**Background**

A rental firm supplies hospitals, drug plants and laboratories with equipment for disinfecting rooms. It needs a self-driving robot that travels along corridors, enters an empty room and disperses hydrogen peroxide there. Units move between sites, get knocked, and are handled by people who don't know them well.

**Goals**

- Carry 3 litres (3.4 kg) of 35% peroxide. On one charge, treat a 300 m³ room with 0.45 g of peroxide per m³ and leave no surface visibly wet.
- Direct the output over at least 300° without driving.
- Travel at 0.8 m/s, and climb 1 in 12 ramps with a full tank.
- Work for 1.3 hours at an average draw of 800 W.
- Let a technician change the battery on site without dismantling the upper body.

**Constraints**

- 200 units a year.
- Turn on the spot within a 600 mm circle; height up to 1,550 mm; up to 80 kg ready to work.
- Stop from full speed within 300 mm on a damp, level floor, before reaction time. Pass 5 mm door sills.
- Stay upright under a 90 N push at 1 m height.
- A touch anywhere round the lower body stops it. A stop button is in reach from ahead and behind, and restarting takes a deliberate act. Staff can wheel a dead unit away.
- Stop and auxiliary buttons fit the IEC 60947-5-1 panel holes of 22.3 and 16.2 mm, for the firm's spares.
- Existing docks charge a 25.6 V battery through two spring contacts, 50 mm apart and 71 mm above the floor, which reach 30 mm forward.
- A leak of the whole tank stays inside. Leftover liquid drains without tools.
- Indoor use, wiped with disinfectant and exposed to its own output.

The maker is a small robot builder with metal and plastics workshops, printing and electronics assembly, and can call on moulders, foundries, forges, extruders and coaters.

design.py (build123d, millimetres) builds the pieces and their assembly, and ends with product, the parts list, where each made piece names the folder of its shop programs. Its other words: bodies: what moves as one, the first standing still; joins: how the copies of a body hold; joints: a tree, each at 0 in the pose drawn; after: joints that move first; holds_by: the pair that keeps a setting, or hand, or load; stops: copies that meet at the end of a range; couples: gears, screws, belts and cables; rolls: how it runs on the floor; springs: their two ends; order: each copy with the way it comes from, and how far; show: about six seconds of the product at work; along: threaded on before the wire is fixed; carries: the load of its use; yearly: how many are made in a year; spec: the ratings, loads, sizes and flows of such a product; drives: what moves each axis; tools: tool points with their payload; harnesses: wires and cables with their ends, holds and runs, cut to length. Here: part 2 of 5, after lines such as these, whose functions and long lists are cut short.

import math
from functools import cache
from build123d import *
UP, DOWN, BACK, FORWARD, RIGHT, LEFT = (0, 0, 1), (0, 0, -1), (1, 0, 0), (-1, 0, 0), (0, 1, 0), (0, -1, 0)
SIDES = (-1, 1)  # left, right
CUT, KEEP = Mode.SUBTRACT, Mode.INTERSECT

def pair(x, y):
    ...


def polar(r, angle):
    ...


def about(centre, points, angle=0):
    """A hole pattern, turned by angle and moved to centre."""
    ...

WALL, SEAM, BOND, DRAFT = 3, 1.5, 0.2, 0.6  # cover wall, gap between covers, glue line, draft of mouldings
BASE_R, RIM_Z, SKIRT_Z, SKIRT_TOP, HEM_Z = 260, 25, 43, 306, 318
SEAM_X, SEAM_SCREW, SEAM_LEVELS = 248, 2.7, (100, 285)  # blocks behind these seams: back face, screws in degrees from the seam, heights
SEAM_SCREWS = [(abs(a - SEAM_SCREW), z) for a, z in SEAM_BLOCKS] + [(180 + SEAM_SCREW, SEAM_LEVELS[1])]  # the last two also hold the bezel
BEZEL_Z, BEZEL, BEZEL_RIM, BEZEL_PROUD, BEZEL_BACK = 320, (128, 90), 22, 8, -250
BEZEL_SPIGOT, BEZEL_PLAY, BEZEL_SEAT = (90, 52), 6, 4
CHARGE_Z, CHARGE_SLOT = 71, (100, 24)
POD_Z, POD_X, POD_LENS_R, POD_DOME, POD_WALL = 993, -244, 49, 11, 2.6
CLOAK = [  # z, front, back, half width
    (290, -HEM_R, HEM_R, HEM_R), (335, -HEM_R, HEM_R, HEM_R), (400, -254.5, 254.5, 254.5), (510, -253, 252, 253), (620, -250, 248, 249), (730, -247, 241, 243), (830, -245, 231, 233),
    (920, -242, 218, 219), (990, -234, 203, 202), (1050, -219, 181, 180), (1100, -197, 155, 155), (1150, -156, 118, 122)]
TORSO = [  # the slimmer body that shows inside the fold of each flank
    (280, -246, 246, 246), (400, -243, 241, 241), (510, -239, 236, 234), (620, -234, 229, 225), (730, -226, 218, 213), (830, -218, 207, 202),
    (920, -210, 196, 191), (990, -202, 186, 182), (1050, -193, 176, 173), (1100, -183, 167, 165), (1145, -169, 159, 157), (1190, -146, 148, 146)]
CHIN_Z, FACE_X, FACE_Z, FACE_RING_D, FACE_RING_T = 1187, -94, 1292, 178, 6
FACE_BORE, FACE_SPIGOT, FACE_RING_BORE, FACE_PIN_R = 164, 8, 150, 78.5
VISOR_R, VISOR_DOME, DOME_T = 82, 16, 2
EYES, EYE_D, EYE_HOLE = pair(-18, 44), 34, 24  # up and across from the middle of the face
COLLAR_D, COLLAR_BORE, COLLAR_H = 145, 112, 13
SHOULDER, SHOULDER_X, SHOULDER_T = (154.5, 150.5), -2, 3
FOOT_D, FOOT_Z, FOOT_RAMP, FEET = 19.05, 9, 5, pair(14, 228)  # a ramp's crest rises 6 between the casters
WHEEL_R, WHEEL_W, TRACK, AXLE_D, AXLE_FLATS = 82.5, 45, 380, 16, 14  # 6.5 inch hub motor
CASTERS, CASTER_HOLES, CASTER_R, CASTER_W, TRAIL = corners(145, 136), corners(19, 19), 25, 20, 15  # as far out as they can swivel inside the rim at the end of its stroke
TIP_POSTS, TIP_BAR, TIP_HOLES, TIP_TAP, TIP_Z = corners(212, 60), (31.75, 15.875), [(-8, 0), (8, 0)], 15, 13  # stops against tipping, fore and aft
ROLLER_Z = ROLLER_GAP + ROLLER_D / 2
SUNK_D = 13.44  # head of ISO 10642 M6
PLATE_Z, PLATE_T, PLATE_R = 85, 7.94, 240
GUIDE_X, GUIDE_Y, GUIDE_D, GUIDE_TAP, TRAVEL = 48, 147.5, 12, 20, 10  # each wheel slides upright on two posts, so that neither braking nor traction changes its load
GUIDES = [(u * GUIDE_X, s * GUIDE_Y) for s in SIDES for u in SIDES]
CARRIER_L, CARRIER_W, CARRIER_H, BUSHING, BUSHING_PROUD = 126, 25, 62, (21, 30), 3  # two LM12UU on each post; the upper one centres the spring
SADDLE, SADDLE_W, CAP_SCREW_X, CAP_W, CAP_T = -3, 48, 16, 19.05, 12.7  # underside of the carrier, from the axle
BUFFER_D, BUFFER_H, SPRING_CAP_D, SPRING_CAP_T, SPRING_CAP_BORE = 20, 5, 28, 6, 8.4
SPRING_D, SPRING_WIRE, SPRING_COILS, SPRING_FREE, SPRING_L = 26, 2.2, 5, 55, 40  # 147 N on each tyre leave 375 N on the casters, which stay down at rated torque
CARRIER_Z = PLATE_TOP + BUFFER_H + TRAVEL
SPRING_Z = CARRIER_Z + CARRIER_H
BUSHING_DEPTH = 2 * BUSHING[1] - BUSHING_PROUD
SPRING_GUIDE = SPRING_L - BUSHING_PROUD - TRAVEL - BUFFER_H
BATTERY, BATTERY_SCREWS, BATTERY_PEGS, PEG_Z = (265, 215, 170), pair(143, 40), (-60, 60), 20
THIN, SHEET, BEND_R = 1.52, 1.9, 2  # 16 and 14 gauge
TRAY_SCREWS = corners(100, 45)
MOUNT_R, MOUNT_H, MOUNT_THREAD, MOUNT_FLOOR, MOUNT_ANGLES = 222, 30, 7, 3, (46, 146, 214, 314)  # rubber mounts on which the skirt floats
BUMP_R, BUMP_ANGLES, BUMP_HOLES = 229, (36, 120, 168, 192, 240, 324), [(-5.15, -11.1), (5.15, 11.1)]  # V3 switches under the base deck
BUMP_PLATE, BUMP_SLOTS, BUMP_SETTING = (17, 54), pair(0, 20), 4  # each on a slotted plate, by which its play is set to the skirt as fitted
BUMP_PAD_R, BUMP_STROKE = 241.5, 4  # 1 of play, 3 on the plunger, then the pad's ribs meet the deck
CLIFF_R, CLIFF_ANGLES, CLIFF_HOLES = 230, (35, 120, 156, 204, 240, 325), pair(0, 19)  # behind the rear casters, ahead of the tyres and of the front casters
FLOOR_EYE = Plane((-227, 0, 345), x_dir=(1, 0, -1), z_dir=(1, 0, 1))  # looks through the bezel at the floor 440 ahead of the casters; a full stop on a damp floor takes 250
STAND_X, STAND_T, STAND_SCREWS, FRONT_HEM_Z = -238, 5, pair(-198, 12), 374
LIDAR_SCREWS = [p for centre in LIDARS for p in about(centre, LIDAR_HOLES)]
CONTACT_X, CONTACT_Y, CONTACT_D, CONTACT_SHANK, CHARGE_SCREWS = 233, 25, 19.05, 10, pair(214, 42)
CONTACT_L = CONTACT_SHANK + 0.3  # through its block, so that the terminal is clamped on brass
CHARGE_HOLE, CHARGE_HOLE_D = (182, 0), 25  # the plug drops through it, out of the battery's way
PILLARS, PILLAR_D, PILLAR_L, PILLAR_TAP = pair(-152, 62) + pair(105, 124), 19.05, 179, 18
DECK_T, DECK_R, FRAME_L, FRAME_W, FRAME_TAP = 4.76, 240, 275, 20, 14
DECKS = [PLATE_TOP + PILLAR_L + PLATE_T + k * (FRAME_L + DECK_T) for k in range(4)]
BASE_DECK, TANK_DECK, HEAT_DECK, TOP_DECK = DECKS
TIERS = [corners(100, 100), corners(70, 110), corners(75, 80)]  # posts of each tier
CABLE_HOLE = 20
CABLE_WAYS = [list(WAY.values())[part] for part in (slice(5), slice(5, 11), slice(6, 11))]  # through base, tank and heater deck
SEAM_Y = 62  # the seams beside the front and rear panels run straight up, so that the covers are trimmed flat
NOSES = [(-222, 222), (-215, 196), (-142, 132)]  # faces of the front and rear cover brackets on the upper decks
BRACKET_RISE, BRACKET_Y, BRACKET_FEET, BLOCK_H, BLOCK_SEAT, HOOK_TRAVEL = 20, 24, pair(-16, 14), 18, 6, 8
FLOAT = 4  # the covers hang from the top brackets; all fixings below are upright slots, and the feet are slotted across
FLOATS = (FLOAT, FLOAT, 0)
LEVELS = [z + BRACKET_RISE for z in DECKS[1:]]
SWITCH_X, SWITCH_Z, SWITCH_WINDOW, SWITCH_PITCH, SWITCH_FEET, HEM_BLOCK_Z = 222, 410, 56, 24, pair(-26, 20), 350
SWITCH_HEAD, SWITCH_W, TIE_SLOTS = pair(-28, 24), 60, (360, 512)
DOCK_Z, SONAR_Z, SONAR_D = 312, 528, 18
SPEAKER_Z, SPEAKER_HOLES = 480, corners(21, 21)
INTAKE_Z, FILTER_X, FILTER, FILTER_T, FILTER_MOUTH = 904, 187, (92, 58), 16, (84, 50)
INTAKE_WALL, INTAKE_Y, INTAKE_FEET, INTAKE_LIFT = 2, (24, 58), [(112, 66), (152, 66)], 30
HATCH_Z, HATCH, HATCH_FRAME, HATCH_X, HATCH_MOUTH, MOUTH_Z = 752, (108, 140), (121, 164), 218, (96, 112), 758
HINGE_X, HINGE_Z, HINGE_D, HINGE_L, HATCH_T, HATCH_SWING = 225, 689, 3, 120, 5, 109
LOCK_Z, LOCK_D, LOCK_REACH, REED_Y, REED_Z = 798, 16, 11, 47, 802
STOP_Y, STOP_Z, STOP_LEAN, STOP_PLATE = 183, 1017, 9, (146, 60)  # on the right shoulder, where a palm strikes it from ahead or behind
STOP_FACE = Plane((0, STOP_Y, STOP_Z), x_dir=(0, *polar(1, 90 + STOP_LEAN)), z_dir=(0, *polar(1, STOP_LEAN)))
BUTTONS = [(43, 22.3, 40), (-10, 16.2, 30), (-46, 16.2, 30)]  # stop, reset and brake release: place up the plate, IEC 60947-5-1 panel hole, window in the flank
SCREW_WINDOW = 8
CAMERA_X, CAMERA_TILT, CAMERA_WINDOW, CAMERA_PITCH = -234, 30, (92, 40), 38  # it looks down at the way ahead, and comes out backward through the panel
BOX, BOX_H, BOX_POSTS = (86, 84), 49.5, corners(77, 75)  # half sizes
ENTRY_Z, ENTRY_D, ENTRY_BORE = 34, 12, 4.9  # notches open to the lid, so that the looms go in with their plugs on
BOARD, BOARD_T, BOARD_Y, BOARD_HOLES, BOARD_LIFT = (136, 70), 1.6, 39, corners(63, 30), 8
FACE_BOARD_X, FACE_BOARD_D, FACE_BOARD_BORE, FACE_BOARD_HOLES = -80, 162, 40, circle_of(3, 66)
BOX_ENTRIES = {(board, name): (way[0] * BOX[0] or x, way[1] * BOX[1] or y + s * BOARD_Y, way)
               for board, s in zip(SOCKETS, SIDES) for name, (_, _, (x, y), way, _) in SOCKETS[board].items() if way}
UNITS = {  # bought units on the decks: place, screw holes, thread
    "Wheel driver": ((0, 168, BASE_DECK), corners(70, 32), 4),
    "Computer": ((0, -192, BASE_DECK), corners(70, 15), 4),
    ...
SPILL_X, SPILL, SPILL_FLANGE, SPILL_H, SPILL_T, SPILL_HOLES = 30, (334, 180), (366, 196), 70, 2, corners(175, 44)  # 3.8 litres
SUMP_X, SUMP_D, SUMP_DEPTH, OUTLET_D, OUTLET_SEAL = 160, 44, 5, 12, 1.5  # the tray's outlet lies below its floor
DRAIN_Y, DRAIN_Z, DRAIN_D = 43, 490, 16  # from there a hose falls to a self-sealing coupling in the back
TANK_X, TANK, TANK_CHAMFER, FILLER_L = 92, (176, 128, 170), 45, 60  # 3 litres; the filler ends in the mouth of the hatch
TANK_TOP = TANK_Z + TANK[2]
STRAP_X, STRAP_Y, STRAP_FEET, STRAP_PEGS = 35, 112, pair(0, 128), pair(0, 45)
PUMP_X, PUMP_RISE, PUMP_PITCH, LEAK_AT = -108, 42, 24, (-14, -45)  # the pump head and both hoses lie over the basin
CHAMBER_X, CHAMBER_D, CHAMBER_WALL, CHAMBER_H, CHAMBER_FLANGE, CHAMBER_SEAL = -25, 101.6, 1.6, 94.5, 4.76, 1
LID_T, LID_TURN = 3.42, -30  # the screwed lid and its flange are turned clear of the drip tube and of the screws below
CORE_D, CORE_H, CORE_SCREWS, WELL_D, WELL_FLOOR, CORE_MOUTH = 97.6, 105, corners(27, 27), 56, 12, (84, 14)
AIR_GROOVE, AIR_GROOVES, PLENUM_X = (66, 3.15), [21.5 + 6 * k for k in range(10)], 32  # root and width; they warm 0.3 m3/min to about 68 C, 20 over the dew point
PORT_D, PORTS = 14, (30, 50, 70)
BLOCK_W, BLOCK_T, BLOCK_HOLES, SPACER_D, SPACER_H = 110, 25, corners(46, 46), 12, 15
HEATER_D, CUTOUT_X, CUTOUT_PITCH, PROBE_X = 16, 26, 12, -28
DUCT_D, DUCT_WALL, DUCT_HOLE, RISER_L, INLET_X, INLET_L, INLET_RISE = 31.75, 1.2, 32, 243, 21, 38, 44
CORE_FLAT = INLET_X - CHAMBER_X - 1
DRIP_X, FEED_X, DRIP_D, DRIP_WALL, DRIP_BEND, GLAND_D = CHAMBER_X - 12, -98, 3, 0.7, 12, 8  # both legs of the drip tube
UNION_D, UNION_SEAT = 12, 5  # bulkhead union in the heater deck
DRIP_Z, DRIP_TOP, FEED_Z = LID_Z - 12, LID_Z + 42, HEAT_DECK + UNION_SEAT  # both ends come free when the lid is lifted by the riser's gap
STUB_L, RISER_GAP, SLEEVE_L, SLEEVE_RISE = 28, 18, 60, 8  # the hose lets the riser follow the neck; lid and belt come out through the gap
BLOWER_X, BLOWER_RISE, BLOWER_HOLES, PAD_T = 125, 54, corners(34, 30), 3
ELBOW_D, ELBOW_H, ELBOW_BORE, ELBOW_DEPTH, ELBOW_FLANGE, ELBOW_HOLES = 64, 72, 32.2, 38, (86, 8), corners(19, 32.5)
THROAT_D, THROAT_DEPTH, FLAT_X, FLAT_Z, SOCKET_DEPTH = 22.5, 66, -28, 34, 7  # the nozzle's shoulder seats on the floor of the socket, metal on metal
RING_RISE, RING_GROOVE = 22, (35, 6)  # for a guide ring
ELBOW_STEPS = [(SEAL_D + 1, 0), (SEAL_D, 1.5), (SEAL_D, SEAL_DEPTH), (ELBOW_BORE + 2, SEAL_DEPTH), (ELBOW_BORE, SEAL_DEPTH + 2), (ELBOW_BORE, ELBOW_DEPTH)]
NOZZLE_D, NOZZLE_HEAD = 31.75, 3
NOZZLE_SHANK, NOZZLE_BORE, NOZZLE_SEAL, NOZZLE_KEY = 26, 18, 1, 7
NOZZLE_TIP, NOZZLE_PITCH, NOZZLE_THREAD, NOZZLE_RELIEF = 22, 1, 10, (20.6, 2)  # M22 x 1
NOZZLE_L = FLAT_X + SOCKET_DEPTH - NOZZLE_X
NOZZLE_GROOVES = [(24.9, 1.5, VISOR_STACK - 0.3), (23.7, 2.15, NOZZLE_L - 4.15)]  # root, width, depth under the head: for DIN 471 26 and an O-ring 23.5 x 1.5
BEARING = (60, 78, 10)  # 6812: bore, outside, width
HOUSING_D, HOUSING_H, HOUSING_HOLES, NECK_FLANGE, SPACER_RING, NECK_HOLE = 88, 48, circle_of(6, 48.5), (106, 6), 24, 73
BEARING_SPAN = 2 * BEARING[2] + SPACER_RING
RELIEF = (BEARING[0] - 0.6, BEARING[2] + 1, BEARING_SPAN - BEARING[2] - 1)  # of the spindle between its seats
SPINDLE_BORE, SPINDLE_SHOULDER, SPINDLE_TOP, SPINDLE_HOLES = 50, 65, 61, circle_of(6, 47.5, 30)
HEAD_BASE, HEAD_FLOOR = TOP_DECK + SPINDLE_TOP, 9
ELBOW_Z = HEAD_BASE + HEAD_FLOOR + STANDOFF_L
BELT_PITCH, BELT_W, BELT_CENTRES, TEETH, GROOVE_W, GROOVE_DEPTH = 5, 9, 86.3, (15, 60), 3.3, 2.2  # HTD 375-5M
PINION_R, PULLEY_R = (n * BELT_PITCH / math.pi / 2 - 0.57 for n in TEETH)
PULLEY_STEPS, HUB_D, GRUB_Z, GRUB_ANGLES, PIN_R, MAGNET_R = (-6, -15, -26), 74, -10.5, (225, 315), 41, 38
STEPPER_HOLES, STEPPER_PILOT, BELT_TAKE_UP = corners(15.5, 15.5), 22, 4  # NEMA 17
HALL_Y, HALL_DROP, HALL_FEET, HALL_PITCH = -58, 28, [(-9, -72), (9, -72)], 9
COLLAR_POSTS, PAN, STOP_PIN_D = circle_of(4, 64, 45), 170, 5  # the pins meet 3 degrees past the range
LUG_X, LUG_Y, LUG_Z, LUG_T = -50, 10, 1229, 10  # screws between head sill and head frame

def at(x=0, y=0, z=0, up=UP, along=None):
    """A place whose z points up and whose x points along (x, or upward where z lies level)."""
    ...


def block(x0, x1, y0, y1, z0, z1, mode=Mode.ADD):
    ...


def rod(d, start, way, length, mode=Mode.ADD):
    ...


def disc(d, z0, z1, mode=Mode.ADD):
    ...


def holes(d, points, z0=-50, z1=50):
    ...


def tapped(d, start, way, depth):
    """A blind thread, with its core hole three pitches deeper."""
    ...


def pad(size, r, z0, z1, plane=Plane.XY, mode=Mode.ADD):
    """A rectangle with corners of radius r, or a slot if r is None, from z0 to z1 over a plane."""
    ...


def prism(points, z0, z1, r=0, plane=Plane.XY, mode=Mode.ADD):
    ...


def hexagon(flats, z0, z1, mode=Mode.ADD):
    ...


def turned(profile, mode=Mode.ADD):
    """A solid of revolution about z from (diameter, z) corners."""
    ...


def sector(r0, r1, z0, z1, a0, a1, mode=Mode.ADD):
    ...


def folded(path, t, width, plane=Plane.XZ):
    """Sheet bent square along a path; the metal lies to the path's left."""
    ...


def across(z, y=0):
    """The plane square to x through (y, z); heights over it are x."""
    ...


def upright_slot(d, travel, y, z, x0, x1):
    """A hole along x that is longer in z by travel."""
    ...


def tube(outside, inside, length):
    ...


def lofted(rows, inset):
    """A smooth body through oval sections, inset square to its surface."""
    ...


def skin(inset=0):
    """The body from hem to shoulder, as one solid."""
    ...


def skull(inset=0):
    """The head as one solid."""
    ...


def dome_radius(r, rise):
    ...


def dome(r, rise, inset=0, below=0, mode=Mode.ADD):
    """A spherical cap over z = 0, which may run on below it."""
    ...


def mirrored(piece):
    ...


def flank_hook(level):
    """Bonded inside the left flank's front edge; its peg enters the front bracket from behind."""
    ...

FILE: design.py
def screwed_block(x, z, travel):
    """Bonded inside the front or rear panel, and screwed from outside to the bracket whose face lies at x."""
    seat, far = x + math.copysign(BLOCK_SEAT, x), math.copysign(300, x)
    with BuildPart() as part:
        block(x, far, -14, 14, z - BLOCK_H / 2, z + BLOCK_H / 2)
        add(skin(WALL + BOND), mode=KEEP)
        upright_slot(4.5, travel, 0, z, *sorted((x, seat)))
        upright_slot(SCREW_WINDOW, travel, 0, z, *sorted((seat, far)))
    return part.part


@cache
def flank_lug(level):
    """Bonded inside the left flank's rear edge, and screwed to the rear bracket."""
    x, y, z = NOSES[level][1], SEAM_Y + 4, LEVELS[level]
    with BuildPart() as part:
        block(x - 12, 300, -y - 24, -y, z - BLOCK_H / 2, z + BLOCK_H / 2)
        block(x, x + BLOCK_SEAT, -y, 8 - BRACKET_Y, z - BLOCK_H / 2, z + BLOCK_H / 2)
        add(skin(WALL + BOND), mode=KEEP)
        upright_slot(4.5, FLOATS[level], -BRACKET_Y, z, x, x + BLOCK_SEAT)
    return part.part


def rear_block(level):
    return screwed_block(NOSES[level][1], LEVELS[level], FLOATS[level])


def front_block(level):
    return screwed_block(NOSES[level][0], LEVELS[level], FLOATS[level])


def make_left_lower_hook():
    return flank_hook(0)


def make_right_lower_hook():
    return mirrored(flank_hook(0))


def make_left_lower_lug():
    return flank_lug(0)


def make_right_lower_lug():
    return mirrored(flank_lug(0))


def make_front_lower_block():
    return front_block(0)


def make_rear_lower_block():
    return rear_block(0)


def make_left_middle_hook():
    return flank_hook(1)


def make_right_middle_hook():
    return mirrored(flank_hook(1))


def make_left_middle_lug():
    return flank_lug(1)


def make_right_middle_lug():
    return mirrored(flank_lug(1))


def make_front_middle_block():
    return front_block(1)


def make_rear_middle_block():
    return rear_block(1)


def make_left_upper_hook():
    return flank_hook(2)


def make_right_upper_hook():
    return mirrored(flank_hook(2))


def make_left_upper_lug():
    return flank_lug(2)


def make_right_upper_lug():
    return mirrored(flank_lug(2))


def make_front_upper_block():
    return front_block(2)


def make_rear_upper_block():
    return rear_block(2)


def make_hem_block():
    return screwed_block(SWITCH_X, HEM_BLOCK_Z, FLOAT)


def make_front_hem_block():
    return screwed_block(STAND_X, FRONT_HEM_Z, FLOAT)


def make_bezel():
    face = across(BEZEL_Z)
    with BuildPart() as part:
        pad(BEZEL, None, -300, BEZEL_BACK, face)
        pad([size - 2 * BEZEL_RIM for size in BEZEL], None, -300, 0, face, CUT)
        disc(2 * (BASE_R + BEZEL_PROUD), 0, 400, KEEP)
        fillet(part.faces().filter_by(GeomType.CYLINDER).sort_by(SortBy.AREA)[-1].edges(), BEZEL_PROUD - 2)
        with BuildPart(mode=CUT):  # hollow from behind
            pad([size - 2 * WALL for size in BEZEL], None, -300, 0, face)
            pad(BEZEL_SPIGOT, None, -300, 0, face, CUT)
            disc(2 * (BASE_R + BEZEL_PROUD - WALL), 0, 400, KEEP)
        for angle, z in SEAM_SCREWS[-2:]:
            way = (*polar(1, angle), 0)
            rod(12, (*polar(BASE_R - 1, angle), z), way, BEZEL_PROUD - 1)
            rod(4.5, (0, 0, z), way, 300, CUT)
            rod(8.2, (*polar(BASE_R + BEZEL_SEAT, angle), z), way, BEZEL_PROUD, CUT)
        with BuildPart(mode=CUT):  # its back lies on the skirt, and floats over the front panel
            disc(2 * BASE_R, 0, 400)
            pad(BEZEL_SPIGOT, None, -300, 0, face, CUT)
    return part.part


def make_bezel_pane():
    with BuildPart() as part:
        pad(BEZEL_SPIGOT, None, 0, 2)
    return part.part


def make_sensor_stand():
    """It aims the floor sensor, and holds the hem of the front panel."""
    seat, under = (lambda x, drop=drop: (x, FLOOR_EYE.origin.X + FLOOR_EYE.origin.Z - x - drop) for drop in (0, STAND_T * math.sqrt(2)))
    leg, heel, foot, top = FLOOR_EYE.origin.X + 14, STAND_SCREWS[0][0] + 12, BASE_DECK + STAND_T, FRONT_HEM_Z + 10
    with BuildPart() as part:
        prism([(heel, BASE_DECK), (heel, foot), (leg, foot), seat(leg), seat(STAND_X + STAND_T), (STAND_X + STAND_T, top), (STAND_X, top),
               under(STAND_X), under(leg - 6), (leg - 6, BASE_DECK)], -24, 24, plane=Plane.XZ)
        for y in (-24, 20):
            prism([(heel, foot), seat(leg), (leg, foot)], y, y + 4, plane=Plane.XZ)
        holes(4.5, STAND_SCREWS, BASE_DECK, foot)
        rod(12, (STAND_X, 0, FRONT_HEM_Z), BACK, 8)
        rod(5, (STAND_X, 0, FRONT_HEM_Z), BACK, 8, CUT)
        for d, place in [(12, (0, 0)), *[(4, p) for p in CLIFF_HOLES]]:
            rod(d, FLOOR_EYE.from_local_coords(place), -FLOOR_EYE.z_dir, STAND_T, CUT)
    return part.part


POD = at(POD_X, 0, POD_Z, FORWARD)
CAMERA = at(CAMERA_X, 0, POD_Z, FORWARD) * Rot(0, -CAMERA_TILT, 0)


def pod_dome(inset=0):
    top, foot = (POD_LENS_R + 1 - inset / 3, -inset), (69 - inset, -34)
    with BuildPart() as part:
        with BuildSketch(Plane.XZ):
            with BuildLine():
                Polyline(foot, (0, foot[1]), (0, top[1]), top)
                RadiusArc(top, foot, 50 - inset)
            make_face()
        revolve(axis=Axis.Z)
    return part.part


def make_chest_pod():
    seat = Plane(POD.inverse() * CAMERA)
    with BuildPart() as part:
        add(pod_dome())
        add(pod_dome(POD_WALL), mode=CUT)
        disc(2 * POD_LENS_R - 12, -POD_WALL, 0, CUT)
        for s in SIDES:  # bosses for the camera's ears
            prism([(u, s * (CAMERA_PITCH + v)) for u, v in ((-5.5, -5), (5.5, -5), (5.5, 11.5), (-5.5, 11.5))], 2, 8, plane=seat)
            rod(4, seat.from_local_coords((0, s * CAMERA_PITCH, 2)), seat.z_dir, 6, CUT)
        add(lofted(CLOAK, -BOND).moved(POD.inverse()), mode=CUT)
    return part.part


def make_pod_lens():
    with BuildPart() as part:
        dome(POD_LENS_R, POD_DOME)
        dome(POD_LENS_R, POD_DOME, DOME_T, mode=CUT)
    return part.part


def make_shoulder_cover():
    with BuildPart() as part:
        with BuildSketch(), Locations((SHOULDER_X, 0)):
            Ellipse(*SHOULDER)
        extrude(amount=SHOULDER_T)
        holes(COLLAR_BORE, [(0, 0)])
        holes(4.5, COLLAR_POSTS)
    return part.part


def make_collar():
    with BuildPart() as part:
        turned([(COLLAR_BORE, 0), (COLLAR_D, 0), (COLLAR_D, COLLAR_H - 1), (COLLAR_D - 2, COLLAR_H), (COLLAR_BORE, COLLAR_H)])
        with Locations(*[(x, y, COLLAR_H) for x, y in COLLAR_POSTS]):
            CounterBoreHole(2.25, 4.25, COLLAR_H - 3)
    return part.part


def make_hatch_frame():
    with BuildPart() as part:
        pad(HATCH_FRAME, 10, HATCH_X - 4, 300, across(HATCH_Z))
        add(lofted(CLOAK, WALL + BOND), mode=KEEP)
        pad(HATCH, 4, HATCH_X, 300, across(HATCH_Z), CUT)
        pad(HATCH_MOUTH, 4, 0, 300, across(MOUTH_Z), CUT)
        chamfer(part.faces().sort_by(Axis.X)[0].inner_wires()[0].edges(), 2)  # ramp for the lock's tongue
        rod(HINGE_D + 0.2, (HINGE_X, -70, HINGE_Z), RIGHT, 140, CUT)
    return part.part


def make_hatch():
    width = HATCH[0] - 3
    with BuildPart() as part:
        pad((width, HATCH[1] - 10), 3, HATCH_X + 2, HATCH_X + 2 + HATCH_T, across(HATCH_Z + 3))
        rod(9, (HINGE_X, 0.3 - HATCH[0] / 2, HINGE_Z), RIGHT, HATCH[0] - 0.6)
        rod(HINGE_D + 0.3, (HINGE_X, -70, HINGE_Z), RIGHT, 140, CUT)
        rod(LOCK_D + 0.3, (HATCH_X, 0, LOCK_Z), BACK, 10, CUT)
        rod(6.2, (HATCH_X + 2, REED_Y, REED_Z), BACK, 3, CUT)
    return part.part


def make_hatch_gasket():
    with BuildPart() as part:
        pad([size + 11 for size in HATCH_MOUTH], 8, 0, 3)
        pad(HATCH_MOUTH, 4, 0, 3, mode=CUT)
    return part.part


def make_hinge_pin():
    with BuildPart() as part:
        disc(HINGE_D, 0, HINGE_L)
    return part.part


def make_drip_chute():
    """Under the sill of the hatch: it leads what is spilt in filling into the tray."""
    back, lip, sill, half = HATCH_X - 4, TANK_X + TANK[0] / 2 + 6, MOUTH_Z - HATCH_MOUTH[1] / 2 - 2, HATCH_MOUTH[0] / 2 + 4
    with BuildPart() as part:
        block(lip, back, -half - WALL, half + WALL, sill - 14, sill + 10)
        prism([(lip, sill - 12), (back, sill), (back, sill + 10), (lip, sill + 10)], -half, half, plane=Plane.XZ, mode=CUT)
    return part.part


def make_vent_collar():
    """Bonded behind the upper vents; it presses on the rim of the filter."""
    with BuildPart() as part:
        pad(FILTER, 3, FILTER_X + FILTER_T - 0.5, 300, across(INTAKE_Z))
        add(lofted(CLOAK, WALL + BOND), mode=KEEP)
        pad(FILTER_MOUTH, 3, 0, 300, across(INTAKE_Z), CUT)
    return part.part


def make_stop_plate():
    with BuildPart() as part:
        pad(STOP_PLATE, None, -12, 0)
        chamfer(part.faces().sort_by(Axis.Z)[-1].edges(), 1.5)
        add(lofted(TORSO, -BOND).moved(STOP_FACE.location.inverse()), mode=CUT)
        for rise, d, window in BUTTONS:
            holes(d, [(rise, 0)])
            holes(window, [(rise, 0)], -12, -WALL)
    return part.part


# ================================================================ head
@cache
def make_left_head_shell():
    with BuildPart() as part:
        add(skull())
        block(FACE_X + BOND, 200, -200, -BOND / 2, CHIN_Z, 1500, KEEP)
        add(skull(WALL), mode=CUT)
    return part.part


def make_right_head_shell():
    return mirrored(make_left_head_shell())


FACE_BOARD = at(FACE_BOARD_X, 0, FACE_Z, FORWARD)


def make_head_sill():
    """Both shells are bonded on sill, face rim and seam strap."""
    with BuildPart() as part:
        pad((160, 138), 66, CHIN_Z + 2, CHIN_Z + 14, Plane((10, 0, 0)))
        add(skull(WALL + BOND), mode=KEEP)
        disc(COLLAR_BORE - 3, CHIN_Z, CHIN_Z + 20, CUT)
        prism([(LUG_X - 18, CHIN_Z + 12), (LUG_X - 2, CHIN_Z + 12), (LUG_X, CHIN_Z + 14), (LUG_X, LUG_Z + 7), (LUG_X - LUG_T, LUG_Z + 7), (LUG_X - LUG_T, LUG_Z - 6)], -18, 18, plane=Plane.XZ)
        for s in SIDES:
            rod(4.5, (LUG_X, s * LUG_Y, LUG_Z), FORWARD, LUG_T, CUT)
    return part.part


def make_face_rim():
    seat = Plane(FACE_BOARD)
    with BuildPart() as part:
        rod(260, (FACE_X, 0, FACE_Z), BACK, FACE_BOARD_X + 8 - FACE_X)
        add(skull(WALL + BOND), mode=KEEP)
        rod(FACE_BORE, (FACE_X, 0, FACE_Z), BACK, 40, CUT)
        for x, y in FACE_BOARD_HOLES:
            prism(about((x, y), [(-6, -6), (18, -6), (18, 6), (-6, 6)], math.degrees(math.atan2(y, x))), -8, 0, plane=seat)
            rod(4, seat.from_local_coords((x, y, 0)), BACK, 8, CUT)
        rod(2.4, seat.from_local_coords((FACE_PIN_R, 0, 0)), BACK, 8, CUT)
    return part.part


def make_seam_strap():
    with BuildPart() as part:
        block(FACE_BOARD_X + 10, 200, -9, 9, CHIN_Z + 18, 1500)
        add(skull(WALL + 4.2), mode=CUT)
        add(skull(WALL + BOND), mode=KEEP)
    return part.part


def make_head_frame():
    rim = NECK_FLANGE[0] + 2
    with BuildPart() as part:
        turned([(SPINDLE_BORE, 0), (rim, 0), (rim, 12), (rim - 2, 13), (rim - 4, 13), (rim - 4, HEAD_FLOOR), (SPINDLE_BORE, HEAD_FLOOR)])
        block(LUG_X, LUG_X + 22, -17, 17, 4, LUG_Z - HEAD_BASE + 7)
        sector(-LUG_X - 2, rim / 2 - 1.5, 4, 13, 162, 198)
        block(SPINDLE_BORE / 2 + 0.2, SPINDLE_BORE / 2 + 4, -3, 3, 4, 24)  # bar for the cable tie
        holes(4.5, SPINDLE_HOLES, 0, HEAD_FLOOR)
        holes(5, ELBOW_HOLES, 0, HEAD_FLOOR)
        for s in SIDES:
            rod(5, (LUG_X, s * LUG_Y, LUG_Z - HEAD_BASE), BACK, 9, CUT)
    return part.part


FACE_RING = [(FACE_RING_BORE, -FACE_SPIGOT), (FACE_BORE - 2.4, -FACE_SPIGOT), (FACE_BORE - 0.4, 1 - FACE_SPIGOT), (FACE_BORE - 0.4, 0),
             (FACE_RING_D, 0), (FACE_RING_D, 1), (FACE_RING_D - 6, FACE_RING_T), (FACE_RING_BORE, FACE_RING_T)]


def make_face_ring():
    with BuildPart() as part:
        turned(FACE_RING)
        rod(2.1, (FACE_PIN_R, 0, -FACE_SPIGOT), UP, 5, CUT)
    return part.part


def eye_places():
    """On the visor, square to its surface."""
    ball = dome_radius(VISOR_R, VISOR_DOME)
    ways = [Vector(x, y, math.sqrt(ball ** 2 - x * x - y * y)) for x, y in EYES]
    return [Plane(way + Vector(0, 0, VISOR_DOME - ball), z_dir=way) for way in ways]


def make_visor():
    with BuildPart() as part:
        dome(VISOR_R, VISOR_DOME)
        dome(VISOR_R, VISOR_DOME, DOME_T, mode=CUT)
        holes(NOZZLE_SHANK + 0.5, [(0, 0)])
        for eye in eye_places():
            rod(EYE_HOLE, eye.origin, -eye.z_dir, 5, CUT)
    return part.part


def make_swivel_elbow():
    mouth = Plane((FLAT_X, 0, FACE_Z - ELBOW_Z), z_dir=BACK)
    with BuildPart() as part:
        turned([(0, 0), (ELBOW_FLANGE[0], 0), ELBOW_FLANGE, (ELBOW_D, ELBOW_FLANGE[1]), (ELBOW_D, ELBOW_H - 1), (ELBOW_D - 2, ELBOW_H), (0, ELBOW_H)])
        turned([(0, 0), *ELBOW_STEPS, (THROAT_D, ELBOW_DEPTH), (THROAT_D, THROAT_DEPTH), (0, THROAT_DEPTH)], CUT)
        disc(RING_GROOVE[0], RING_RISE - RING_GROOVE[1] / 2, RING_RISE + RING_GROOVE[1] / 2, CUT)
        block(-ELBOW_D, FLAT_X, -ELBOW_D, ELBOW_D, FLAT_Z, ELBOW_H, CUT)
        for d, depth in ((NOZZLE_SHANK + 0.1, SOCKET_DEPTH), (NOZZLE_TIP, -FLAT_X)):
            rod(d, mouth.origin, BACK, depth, CUT)
        with Locations(mouth.location):  # lead-in for the seal
            Cone(NOZZLE_SHANK / 2 + 0.85, NOZZLE_SHANK / 2 - 0.15, 1, align=(Align.CENTER, Align.CENTER, Align.MIN), mode=CUT)
        holes(4.5, ELBOW_HOLES, 0, ELBOW_FLANGE[1])
    return part.part


NOZZLE_STEPS = [(NOZZLE_TIP - 1.4, -NOZZLE_L - NOZZLE_THREAD), (NOZZLE_TIP, 0.7 - NOZZLE_L - NOZZLE_THREAD), (NOZZLE_TIP, -NOZZLE_L),
                (NOZZLE_SHANK - 0.8, -NOZZLE_L), (NOZZLE_SHANK, 0.4 - NOZZLE_L), (NOZZLE_SHANK, 0), (NOZZLE_D, 0)]


def make_nozzle():
    """A hollow bolt: it carries the vapour out, and the face. Its O-ring seals radially, whatever the clamping force."""
    with BuildPart() as part:
        turned([(NOZZLE_BORE, NOZZLE_STEPS[0][1]), *NOZZLE_STEPS, (NOZZLE_D, 1), (NOZZLE_D - 6, NOZZLE_HEAD), (NOZZLE_BORE, NOZZLE_HEAD)])
        for root, width, depth in NOZZLE_GROOVES + [(*NOZZLE_RELIEF, NOZZLE_L)]:
            add(stepped((NOZZLE_D, -depth - width, -depth), bore=root), mode=CUT)
        hexagon(NOZZLE_BORE - 1, -NOZZLE_KEY, NOZZLE_HEAD, CUT)
    return part.part


def make_nozzle_spacer():
    return tube(NOZZLE_D + 2, NOZZLE_SHANK + 0.3, THIN)


def make_nozzle_washer():
    return tube(NOZZLE_D, NOZZLE_SHANK + 0.2, NOZZLE_SEAL)


# ================================================================ neck
def make_neck_housing():
    with BuildPart() as part:
        turned([(BEARING[1] + 1, 0), (NECK_FLANGE[0], 0), NECK_FLANGE, (HOUSING_D, NECK_FLANGE[1]), (HOUSING_D, HOUSING_H - 1), (HOUSING_D - 2, HOUSING_H),
                (NECK_HOLE, HOUSING_H), (NECK_HOLE, BEARING_SPAN), (BEARING[1], BEARING_SPAN), (BEARING[1], 0.5)])  # seat 78 H7
        holes(4, HOUSING_HOLES, 0, NECK_FLANGE[1])
    return part.part


def make_bearing_spacer():
    return tube(BEARING[1] - 0.2, NECK_HOLE, SPACER_RING)


def make_inner_spacer():
    return tube(SPINDLE_SHOULDER, BEARING[0] + 0.2, SPACER_RING)


SPINDLE = [(BEARING[0] - 1.04, PULLEY_STEPS[2]), (BEARING[0] - 0.04, PULLEY_STEPS[2] + 0.5), (BEARING[0] - 0.04, 0), (BEARING[0] + 0.01, 0.5),  # seats 60 k6
           (BEARING[0] + 0.01, BEARING_SPAN), (SPINDLE_SHOULDER, BEARING_SPAN), (SPINDLE_SHOULDER, SPINDLE_TOP - NECK_FLANGE[1]),
           (NECK_FLANGE[0], SPINDLE_TOP - NECK_FLANGE[1]), (NECK_FLANGE[0], SPINDLE_TOP)]


def make_neck_spindle():
    with BuildPart() as part:
        turned(SPINDLE + [(SPINDLE_BORE + 2, SPINDLE_TOP), (SPINDLE_BORE, SPINDLE_TOP - 1), (SPINDLE_BORE, PULLEY_STEPS[2] + 2), (SPINDLE_BORE + 4, PULLEY_STEPS[2])])
        add(stepped((SPINDLE_SHOULDER, *RELIEF[1:]), bore=RELIEF[0]), mode=CUT)
        holes(4, SPINDLE_HOLES, BEARING_SPAN, SPINDLE_TOP)
    return part.part


def belt_grooves(r, count, z0, z1):
    with BuildSketch(Plane.XY.offset(z0)) as grooves, PolarLocations(r, count):
        SlotOverall(2 * GROOVE_DEPTH, GROOVE_W)
    extrude(grooves.sketch, z1 - z0, mode=CUT)


def make_neck_pulley():
    neck, hub, bottom = PULLEY_STEPS
    with BuildPart() as part:
        turned([(BEARING[0], -0.5), (BEARING[0] + 1, 0), (SPINDLE_SHOULDER, 0), (SPINDLE_SHOULDER, neck), (HUB_D, neck), (HUB_D, hub), (2 * PULLEY_R, hub), (2 * PULLEY_R, bottom), (BEARING[0], bottom)])
        belt_grooves(PULLEY_R, TEETH[1], bottom, hub)
        for angle in GRUB_ANGLES:
            rod(4, (0, 0, GRUB_Z), (*polar(1, angle), 0), HUB_D / 2, CUT)
        holes(STOP_PIN_D, [(-PIN_R, 0)], bottom, hub)
        holes(6.1, [(0, -MAGNET_R)], bottom, bottom + 3)
    return part.part


def make_hall_bracket():
    with BuildPart() as part:
        folded([(HALL_Y + 30, -HALL_DROP), (HALL_Y, -HALL_DROP), (HALL_Y, 0), (HALL_Y - 22, 0)], SHEET, 32, Plane.YZ)
        holes(4.5, HALL_FEET)
        holes(4.2, [(s * HALL_PITCH, -MAGNET_R) for s in SIDES])
        pad((7, 12), 1, -HALL_DROP - 5, 5 - HALL_DROP, Plane((0, -MAGNET_R, 0)), CUT)
    return part.part


# ================================================================ chassis
def plate_threads():
    return {3: [p for a in CLIFF_ANGLES for p in about(polar(CLIFF_R, a), CLIFF_HOLES, a)],
            4: TRAY_SCREWS + CHARGE_SCREWS,
            6: [p for c in CASTERS for p in about(c, CASTER_HOLES)] + BATTERY_SCREWS + [polar(MOUNT_R, a) for a in MOUNT_ANGLES]}


TIP_SCREWS = [p for centre in TIP_POSTS for p in about(centre, TIP_HOLES)]


def make_chassis_plate():
    x, inner, outer = WHEEL_R + 4.5, (TRACK - WHEEL_W) / 2 - 3.5, (TRACK + WHEEL_W) / 2 + 3.5
    with BuildPart() as part:
        disc(2 * PLATE_R, 0, PLATE_T)
        for s in SIDES:
            prism([(u, s * v) for u, v in [(-x, outer), (-x, inner), (-32, inner), (-32, 117), (32, 117), (32, inner), (x, inner), (x, outer)]], 0, PLATE_T, 8, mode=CUT)
        holes(9, PILLARS)
        holes(6.6, FEET)
        holes(8.4, GUIDES)
        with Locations(*[(x, y, PLATE_T) for x, y in TIP_SCREWS]):  # flush, as the battery slides over them
            CounterSinkHole(3.3, SUNK_D / 2, counter_sink_angle=90)
        for a in CLIFF_ANGLES:  # the cliff sensors look down through notches in the edge
            pad((2 * (PLATE_R - CLIFF_R) + 12, 12), None, 0, PLATE_T, Plane((*polar(PLATE_R, a), 0), x_dir=(*polar(1, a), 0)), CUT)
        holes(CHARGE_HOLE_D, [CHARGE_HOLE])
        for d, points in plate_threads().items():
            holes(d, points)
    return part.part


TIP_L = PLATE_Z - TIP_Z


def make_tip_post():
    """Its roller meets the floor after a degree and a half of pitch, and climbs a sill ahead of the casters."""
    with BuildPart() as part:
        Box(*TIP_BAR, TIP_L, align=(Align.CENTER, Align.CENTER, Align.MIN))
        for x, y in TIP_HOLES:
            tapped(6, (x, y, TIP_L), DOWN, TIP_TAP)
        rod(6, (0, -TIP_BAR[1] / 2, ROLLER_Z - TIP_Z), RIGHT, TIP_BAR[1], CUT)
    return part.part


def carrier_outline():
    """Seen from the side, about the axle."""
    half, low = AXLE_D / 2 + 0.05, CARRIER_Z - WHEEL_R
    side = [(half, AXLE_FLATS / 2, 4.2), (half, SADDLE, 1), (SADDLE_W / 2, SADDLE, 2), (SADDLE_W / 2, low, 6), (CARRIER_L / 2, low, 2), (CARRIER_L / 2, low + CARRIER_H, 2)]
    bends = side + [(-u, v, r) for u, v, r in side[::-1]]
    with BuildSketch() as outline:
        Polygon(*[b[:2] for b in bends], align=None)
        for u, v, r in bends:
            fillet(outline.vertices().sort_by_distance((u, v, 0))[0], r)
    return outline.sketch


def make_wheel_carrier():
    with BuildPart() as part:
        extrude(carrier_outline(), CARRIER_W / 2, both=True)
        for s in SIDES:
            tapped(6, (s * CAP_SCREW_X, SADDLE, 0), RIGHT, 17)
            for d, depth in ((GUIDE_D + 1, CARRIER_H), (BUSHING[0], BUSHING_DEPTH)):  # seat 21 H7
                rod(d, (s * GUIDE_X, SPRING_Z - WHEEL_R, 0), LEFT, depth, CUT)
    return part.part


def make_axle_cap():
    with BuildPart() as part:
        block(-CAP_SCREW_X - 10, CAP_SCREW_X + 10, -CAP_W / 2, CAP_W / 2, 0, CAP_T)
        holes(6.6, [(s * CAP_SCREW_X, 0) for s in SIDES])
    return part.part


def make_suspension_spring():  # the coil's envelope
    return tube(SPRING_D, SPRING_D - 2 * SPRING_WIRE, SPRING_L)


SPRING_CAP = [(BUFFER_D - 1, -SPRING_GUIDE), (BUFFER_D, 1 - SPRING_GUIDE), (BUFFER_D, -5), (SPRING_D - 2 * SPRING_WIRE - 0.4, -4),
              (SPRING_D - 2 * SPRING_WIRE - 0.4, 0), (SPRING_CAP_D, 0), (SPRING_CAP_D, SPRING_CAP_T)]


def make_spring_cap():
    with BuildPart() as part:
        turned(SPRING_CAP + [(SPRING_CAP_BORE, SPRING_CAP_T), (SPRING_CAP_BORE, -SPRING_GUIDE)])
    return part.part


def make_buffer():
    return tube(BUFFER_D, GUIDE_D + 0.2, BUFFER_H)


FOOT_L, FOOT_TAP = PLATE_Z - FOOT_Z, 14


def make_foot():
    """It clears door sills and ramp crests, and catches the robot if it is pushed over sideways."""
    with BuildPart() as part:
        turned([(0, 0), (FOOT_D - 2 * FOOT_RAMP, 0), (FOOT_D, FOOT_RAMP), (FOOT_D, FOOT_L - 0.5), (FOOT_D - 1, FOOT_L), (0, FOOT_L)])
        tapped(6, (0, 0, FOOT_L), DOWN, FOOT_TAP)
    return part.part


def make_pillar():
    with BuildPart() as part:
        disc(PILLAR_D, 0, PILLAR_L)
        chamfer(part.edges().filter_by(GeomType.CIRCLE), 0.5)
        tapped(8, (0, 0, 0), UP, PILLAR_TAP)
        tapped(8, (0, 0, PILLAR_L), DOWN, PILLAR_TAP)
    return part.part


def make_battery_tray():
    x, y = BATTERY[0] / 2 + THIN + 0.5, BATTERY[1] / 2 + THIN + 1
    with BuildPart() as part:
        folded([(-y, 32), (-y, 0), (y, 0), (y, 32)], THIN, 2 * x - 12, Plane.YZ)
        folded([(-x, 32), (-x, 0), (x + 20, 0)], THIN, 2 * y - 12)
        holes(4.5, TRAY_SCREWS)
        holes(6.6, BATTERY_SCREWS)
        for peg in BATTERY_PEGS:
            rod(8.5, (-x, peg, PEG_Z), BACK, THIN, CUT)
    return part.part

def make_charge_block():
    with BuildPart() as part:
        block(CONTACT_X - 26, CONTACT_X, -49, 49, -5, 0)
        block(CONTACT_X - CONTACT_SHANK, CONTACT_X, -38, 38, -27, 0)
        holes(4.5, CHARGE_SCREWS)
        for s in SIDES:
            rod(8.3, (CONTACT_X, s * CONTACT_Y, CHARGE_Z - PLATE_Z), FORWARD, CONTACT_SHANK, CUT)
    return part.part


CONTACT = [(7.4, -CONTACT_L), (8, 0.3 - CONTACT_L), (8, 0), (CONTACT_D, 0), (CONTACT_D, 3.5), (CONTACT_D - 2, 4.5)]


def make_charge_contact():
    with BuildPart() as part:
        turned([(0, CONTACT[0][1]), *CONTACT, (0, CONTACT[-1][1])])
        tapped(4, (0, 0, CONTACT[0][1]), UP, 8.5)
    return part.part


# ================================================================ frame
def post_section():
    """20 x 20 profile with four slots of 6."""
    h = FRAME_W / 2
    side = [(h, 1 - h), (h, -3.1), (h - 1.8, -3.1), (h - 1.8, -5.5), (h - 3.3, -5.5), (4, -2.8)]
    return [p for k in range(4) for p in about((0, 0), side + [(x, -y) for x, y in side[::-1]], 90 * k)]


def make_frame_post():
    with BuildPart() as part:
        prism(post_section(), 0, FRAME_L)
        disc(5, 0, FRAME_L, CUT)
        disc(6, 0, FRAME_TAP, CUT)
        disc(6, FRAME_L - FRAME_TAP, FRAME_L, CUT)
    return part.part


def bracket_feet(level):
    front, back = NOSES[level]
    return about((front, 0), BRACKET_FEET, 180) + about((back, 0), BRACKET_FEET)


def deck_threads(k):
    """Tapped holes of a deck, by size."""
    threads = [{4: [p for a in BUMP_ANGLES for p in about(polar(BUMP_R, a), BUMP_SLOTS, a)] + BOX_POSTS + STAND_SCREWS + about((SWITCH_X, 0), SWITCH_FEET)},
               {4: about((SPILL_X, 0), SPILL_HOLES) + about((STRAP_X, 0), STRAP_FEET) + about((SWITCH_X, 0), SWITCH_HEAD)},
               {4: about((BLOWER_X, 0), BLOWER_HOLES) + about((CHAMBER_X, 0), BLOCK_HOLES) + INTAKE_FEET},
               {4: COLLAR_POSTS + HALL_FEET}][k]
    if k:
        threads[4] += bracket_feet(k - 1)
    for name, (place, pattern, d) in UNITS.items():
        if place[2] == DECKS[k]:
            threads[d] += about(place, pattern)
    return threads


def deck_holes(k):
    for tier in TIERS[max(k - 1, 0):k + 1]:
        holes(6.6, tier)
    for ways in CABLE_WAYS[k:k + 1]:
        holes(CABLE_HOLE, ways)
    for d, points in deck_threads(k).items():
        holes(d, points)


def upper_deck(k, x, y):
    """Widest over x each way, with a nose to each cover bracket."""
    front, back = NOSES[k - 1]
    side = [(front, 38), (-x, y), (x, y), (back, 38)]
    prism([(u, -v) for u, v in side] + side[::-1], -DECK_T, 0, 12)
    deck_holes(k)


def make_base_deck():
    with BuildPart() as part:
        disc(2 * DECK_R, -PLATE_T, 0)
        block(BUMP_STROKE - SEAM_X, 0, -20, 20, -PLATE_T, 0)  # this nose stops the seam block behind the bezel
        holes(9, PILLARS)
        holes(3.4, LIDAR_SCREWS)
        deck_holes(0)
    return part.part


def make_tank_deck():
    with BuildPart() as part:
        upper_deck(1, 130, 144)
        holes(SUMP_D + 6, [(SUMP_X, DRAIN_Y)])
    return part.part


def make_heater_deck():
    with BuildPart() as part:
        upper_deck(2, 120, 142)
        holes(UNION_D + 0.4, [(FEED_X, 0)])
    return part.part


def make_top_deck():
    with BuildPart() as part:
        upper_deck(3, 70, 116)
        holes(NECK_HOLE, [(0, 0)])
        holes(STOP_PIN_D, [(PIN_R, 0)])
        holes(4.5, HOUSING_HOLES)
        with BuildSketch(), Locations((0, BELT_CENTRES)):  # slots, to tighten the belt
            SlotCenterToCenter(BELT_TAKE_UP, STEPPER_PILOT + 0.4, rotation=90)
            with Locations(*STEPPER_HOLES):
                SlotCenterToCenter(BELT_TAKE_UP, 3.5, rotation=90)
        extrude(amount=-DECK_T, mode=CUT)
    return part.part


def cover_bracket(travel):
    with BuildPart() as part:
        folded([(-24, 0), (0, 0), (0, BRACKET_RISE + 10)], SHEET, 2 * BRACKET_Y + 20)
        for x, y in BRACKET_FEET:
            pad((4.5 + FLOAT, 4.5), None, 0, SHEET, Plane((x, y, 0), x_dir=RIGHT), CUT)
        for y in (-BRACKET_Y, 0, BRACKET_Y):
            upright_slot(5.4, travel if y else 0, y, BRACKET_RISE, -SHEET, 0)
    return part.part


def make_cover_bracket():
    return cover_bracket(0)


def make_slotted_bracket():
    return cover_bracket(FLOAT)


def make_switch_bracket():
    switch, speaker = SWITCH_Z - BASE_DECK, SPEAKER_Z - BASE_DECK
    with BuildPart() as part:
        folded([(-34, 0), (0, 0), (0, FRAME_L), (-36, FRAME_L)], SHEET, SWITCH_W)
        pad((40, 28), 5, -SHEET, 0, across(DRAIN_Z - BASE_DECK, DRAIN_Y - 6))
        rod(DRAIN_D + 0.3, (0, DRAIN_Y, DRAIN_Z - BASE_DECK), FORWARD, SHEET, CUT)
        holes(4.5, SWITCH_FEET)
        holes(4.5, SWITCH_HEAD + BRACKET_FEET, FRAME_L - SHEET, FRAME_L)
        for d, y, z in [(5.4, 0, HEM_BLOCK_Z - BASE_DECK), (25, 0, switch), (42, 0, speaker), *[(4.5, 0, switch + s * SWITCH_PITCH) for s in SIDES],
                        *[(3.4, y, speaker + z) for y, z in SPEAKER_HOLES], *[(3.4, y, DOCK_Z - BASE_DECK) for _, y in CLIFF_HOLES], (SONAR_D + 0.3, 0, SONAR_Z - BASE_DECK)]:
            rod(d, (0, y, z), FORWARD, SHEET, CUT)
        for z in TIE_SLOTS:
            upright_slot(3.2, 3, 5 - SWITCH_W / 2, z - BASE_DECK, -SHEET, 0)
    return part.part


def make_electronics_box():
    (x, y), bend = BOX, BEND_R + THIN
    with BuildPart() as part:
        folded([(-x, BOX_H), (-x, 0), (x, 0), (x, BOX_H)], THIN, 2 * (y - bend - 1))
        folded([(-y, BOX_H), (-y, 0), (y, 0), (y, BOX_H)], THIN, 2 * (x - bend - 1), Plane.YZ)
        for s in SIDES:  # the walls run on past the bends; the slits at the corners get a bead of sealant
            block(s * x, s * (x - THIN), THIN + 0.3 - y, y - THIN - 0.3, bend + 1, BOX_H)
            block(THIN + 0.3 - x, x - THIN - 0.3, s * y, s * (y - THIN), bend + 1, BOX_H)
        holes(4.5, BOX_POSTS, 0, THIN)
        holes(4.2, [p for c in pair(0, BOARD_Y) for p in about(c, BOARD_HOLES)], 0, THIN)
        for u, v, way in BOX_ENTRIES.values():
            pad((2 * (BOX_H - ENTRY_Z) + ENTRY_D, ENTRY_D), None, -THIN, 0, Plane((u, v, BOX_H), x_dir=UP, z_dir=way), CUT)
    return part.part


def make_box_lid():
    with BuildPart() as part:
        pad([2 * half + 5 for half in BOX], 3, 0, THIN)
        holes(4.5, BOX_POSTS)
    return part.part


def make_box_gasket():
    with BuildPart() as part:
        pad([2 * half + 5 for half in BOX], 3, 0, 3)
        pad([2 * half - 8 for half in BOX], 1, 0, 3, mode=CUT)
    return part.part


def circuit_board():
    with BuildPart() as part:
        pad(BOARD, 3, 0, BOARD_T)
        holes(3.2, BOARD_HOLES)
    return part.part


def make_control_board():
    return circuit_board()


def make_process_board():
    return circuit_board()


def make_face_board():
    with BuildPart() as part:
        disc(FACE_BOARD_D, 0, BOARD_T)
        holes(FACE_BOARD_BORE, [(0, 0)])
        holes(3.2, FACE_BOARD_HOLES)
        holes(2.2, [(FACE_PIN_R, 0)])
    return part.part


# ================================================================ peroxide path
def spill_basin(inset, top):
    """The tray's drafted hollow, from its floor up to top."""
    with BuildPart() as part:
        for z in (inset, top):
            narrower = inset + (SPILL_H - z) * math.tan(math.radians(4))
            with BuildSketch(Plane.XY.offset(z)):
                RectangleRounded(*[size - 2 * narrower for size in SPILL], 22 - narrower)
        loft()
        fillet(part.faces().sort_by(Axis.Z)[0].edges(), 8 - inset)
    return part.part


def spill_sump(inset):
    with BuildPart() as part, Locations((SUMP_X - SPILL_X, DRAIN_Y, inset - SUMP_DEPTH)):
        top = SUMP_D / 2 + (SPILL_T - inset) * math.tan(math.pi / 8)
        Cone(top - SUMP_DEPTH, top + 1, SUMP_DEPTH + 1, align=(Align.CENTER, Align.CENTER, Align.MIN))
    return part.part


def make_spill_tray():
    with BuildPart() as part:
        block(-SPILL_FLANGE[0] / 2, SPILL_FLANGE[0] / 2, -SPILL_FLANGE[1] / 2, SPILL_FLANGE[1] / 2, SPILL_H, SPILL_H + SPILL_T)
        add(spill_basin(0, SPILL_H + 1))
        fillet(part.faces().filter_by(Plane.XY).filter_by_position(Axis.Z, SPILL_H - 1, SPILL_H + 0.5)[0].inner_wires()[0].edges(), 1)
        pad(SPILL, 22, 0, BOND / 2, mode=CUT)  # the floor is drawn thinnest
        add(spill_sump(0))
        add([spill_basin(SPILL_T, SPILL_H + 5), spill_sump(SPILL_T)], mode=CUT)
        holes(4.5, SPILL_HOLES, 0, 2 * SPILL_H)
        holes(OUTLET_D + 0.3, [(SUMP_X - SPILL_X, DRAIN_Y)])
    return part.part


def make_tank_strap():
    top, foot = TANK_TOP - TANK_DECK, STRAP_FEET[1][1] + 9
    with BuildPart() as part:
        folded([(-foot, 0), (-STRAP_Y, 0), (-STRAP_Y, top), (STRAP_Y, top), (STRAP_Y, 0), (foot, 0)], SHEET, 30, Plane.YZ)
        holes(4.5, STRAP_FEET)
        holes(12.5, STRAP_PEGS, top, top + SHEET)
    return part.part


def make_pump_bracket():
    with BuildPart() as part:
        folded([(SPILL_X - SPILL_FLANGE[0] / 2 - PUMP_X, 0), (0, 0), (0, PUMP_RISE + 24)], SHEET, 120)
        holes(4.5, about((SPILL_X - PUMP_X, 0), SPILL_HOLES[:2]))
        holes(8.4, [LEAK_AT])
        rod(29, (0, 0, PUMP_RISE), FORWARD, SHEET, CUT)
        for s in SIDES:
            rod(4.2, (0, s * PUMP_PITCH, PUMP_RISE), FORWARD, SHEET, CUT)
    return part.part


def make_heater_block():
    face = -BLOCK_W / 2
    with BuildPart() as part:
        pad((BLOCK_W, BLOCK_W), 4, 0, BLOCK_T)
        holes(4.5, BLOCK_HOLES + CORE_SCREWS)
        rod(HEATER_D, (0, face, BLOCK_T / 2), RIGHT, BLOCK_W, CUT)
        rod(4, (0, 0, 0), UP, BLOCK_T / 2, CUT)
        tapped(6, (PROBE_X, face, BLOCK_T / 2), RIGHT, 12)
        for s in SIDES:
            tapped(3, (CUTOUT_X + s * CUTOUT_PITCH, face, BLOCK_T / 2), RIGHT, 7)
    return part.part


CORE_BORE = [(CORE_MOUTH[0], CORE_H), (CORE_MOUTH[0], CORE_H - CORE_MOUTH[1]), (WELL_D, CORE_H - CORE_MOUTH[1]), (WELL_D, WELL_FLOOR)]
CORE_SIDE = [(CORE_D - 2, CORE_H), (CORE_D, CORE_H - 1), (CORE_D, 0)]
PLENUM_Z = (AIR_GROOVES[0], AIR_GROOVES[-1] + AIR_GROOVE[1])


def make_evaporator_core():
    """Air runs round it between the hot fins, from the rear plenum to the front one, and on through the ports into the well, on whose floor the drops flash."""
    with BuildPart() as part:
        turned([(0, 0), *CORE_SIDE[::-1], *CORE_BORE, (0, WELL_FLOOR)])
        with Locations(*[(0, 0, z) for z in AIR_GROOVES]):
            add(tube(CORE_D + 2, *AIR_GROOVE), mode=CUT)
        for s in SIDES:
            block(s * PLENUM_X, s * CORE_D, -CORE_D, CORE_D, *PLENUM_Z, CUT)
        block(CORE_FLAT, CORE_D, -CORE_D, CORE_D, PLENUM_Z[1], CORE_H, CUT)  # the end of the air inlet passes here
        for z in PORTS:
            rod(PORT_D, (0, 0, z), FORWARD, CORE_D, CUT)
        for x, y in CORE_SCREWS:
            tapped(4, (x, y, 0), UP, 12)
    return part.part


def chamber_ring(t, hole=4.5):
    with BuildPart() as part:
        pad((BLOCK_W, BLOCK_W), 4, 0, t)
        holes(CHAMBER_D - 2 * CHAMBER_WALL, [(0, 0)])
        holes(hole, BLOCK_HOLES)
    return part.part


def make_lid_flange():
    return chamber_ring(CHAMBER_FLANGE, 4)


def make_chamber_flange():
    return chamber_ring(CHAMBER_FLANGE)


def make_chamber_gasket():
    return chamber_ring(CHAMBER_SEAL)


def make_chamber_wall():
    with BuildPart() as part:
        add(tube(CHAMBER_D, CHAMBER_D - 2 * CHAMBER_WALL, CHAMBER_H))
        rod(DUCT_HOLE, (0, 0, INLET_RISE), BACK, CHAMBER_D, CUT)
    return part.part


def make_chamber_lid():
    with BuildPart() as part:
        pad((BLOCK_W, BLOCK_W), 4, 0, LID_T)
        holes(4.5, BLOCK_HOLES)
        holes(DUCT_HOLE, [polar(-CHAMBER_X, -LID_TURN)])
        holes(GLAND_D + 0.2, [polar(DRIP_X - CHAMBER_X, -LID_TURN)])
    return part.part


def make_riser():
    with BuildPart() as part:
        add(tube(DUCT_D, DUCT_D - 2 * DUCT_WALL, RISER_L))
        turned([(DUCT_D, RISER_L - 2), (DUCT_D, RISER_L), (DUCT_D - 1.4, RISER_L)], CUT)  # lead-in for the seal
    return part.part


def make_air_inlet():
    return tube(DUCT_D, DUCT_D - 2 * DUCT_WALL, INLET_L)


def make_vapour_stub():
    return tube(DUCT_D, DUCT_D - 2 * DUCT_WALL, STUB_L)


def make_drip_tube():
    """One length of steel from the union beside the heater into the mouth of the well, so that no joint lies over the hot parts."""
    with BuildPart() as part:
        with BuildLine(Plane.XZ) as path:
            FilletPolyline((DRIP_X, DRIP_Z), (DRIP_X, DRIP_TOP), (FEED_X, DRIP_TOP), (FEED_X, FEED_Z), radius=DRIP_BEND)
        with BuildSketch(Plane((DRIP_X, 0, DRIP_Z))):
            Circle(DRIP_D / 2)
            Circle(DRIP_D / 2 - DRIP_WALL, mode=CUT)
        sweep(path=path.wire())
    return part.part
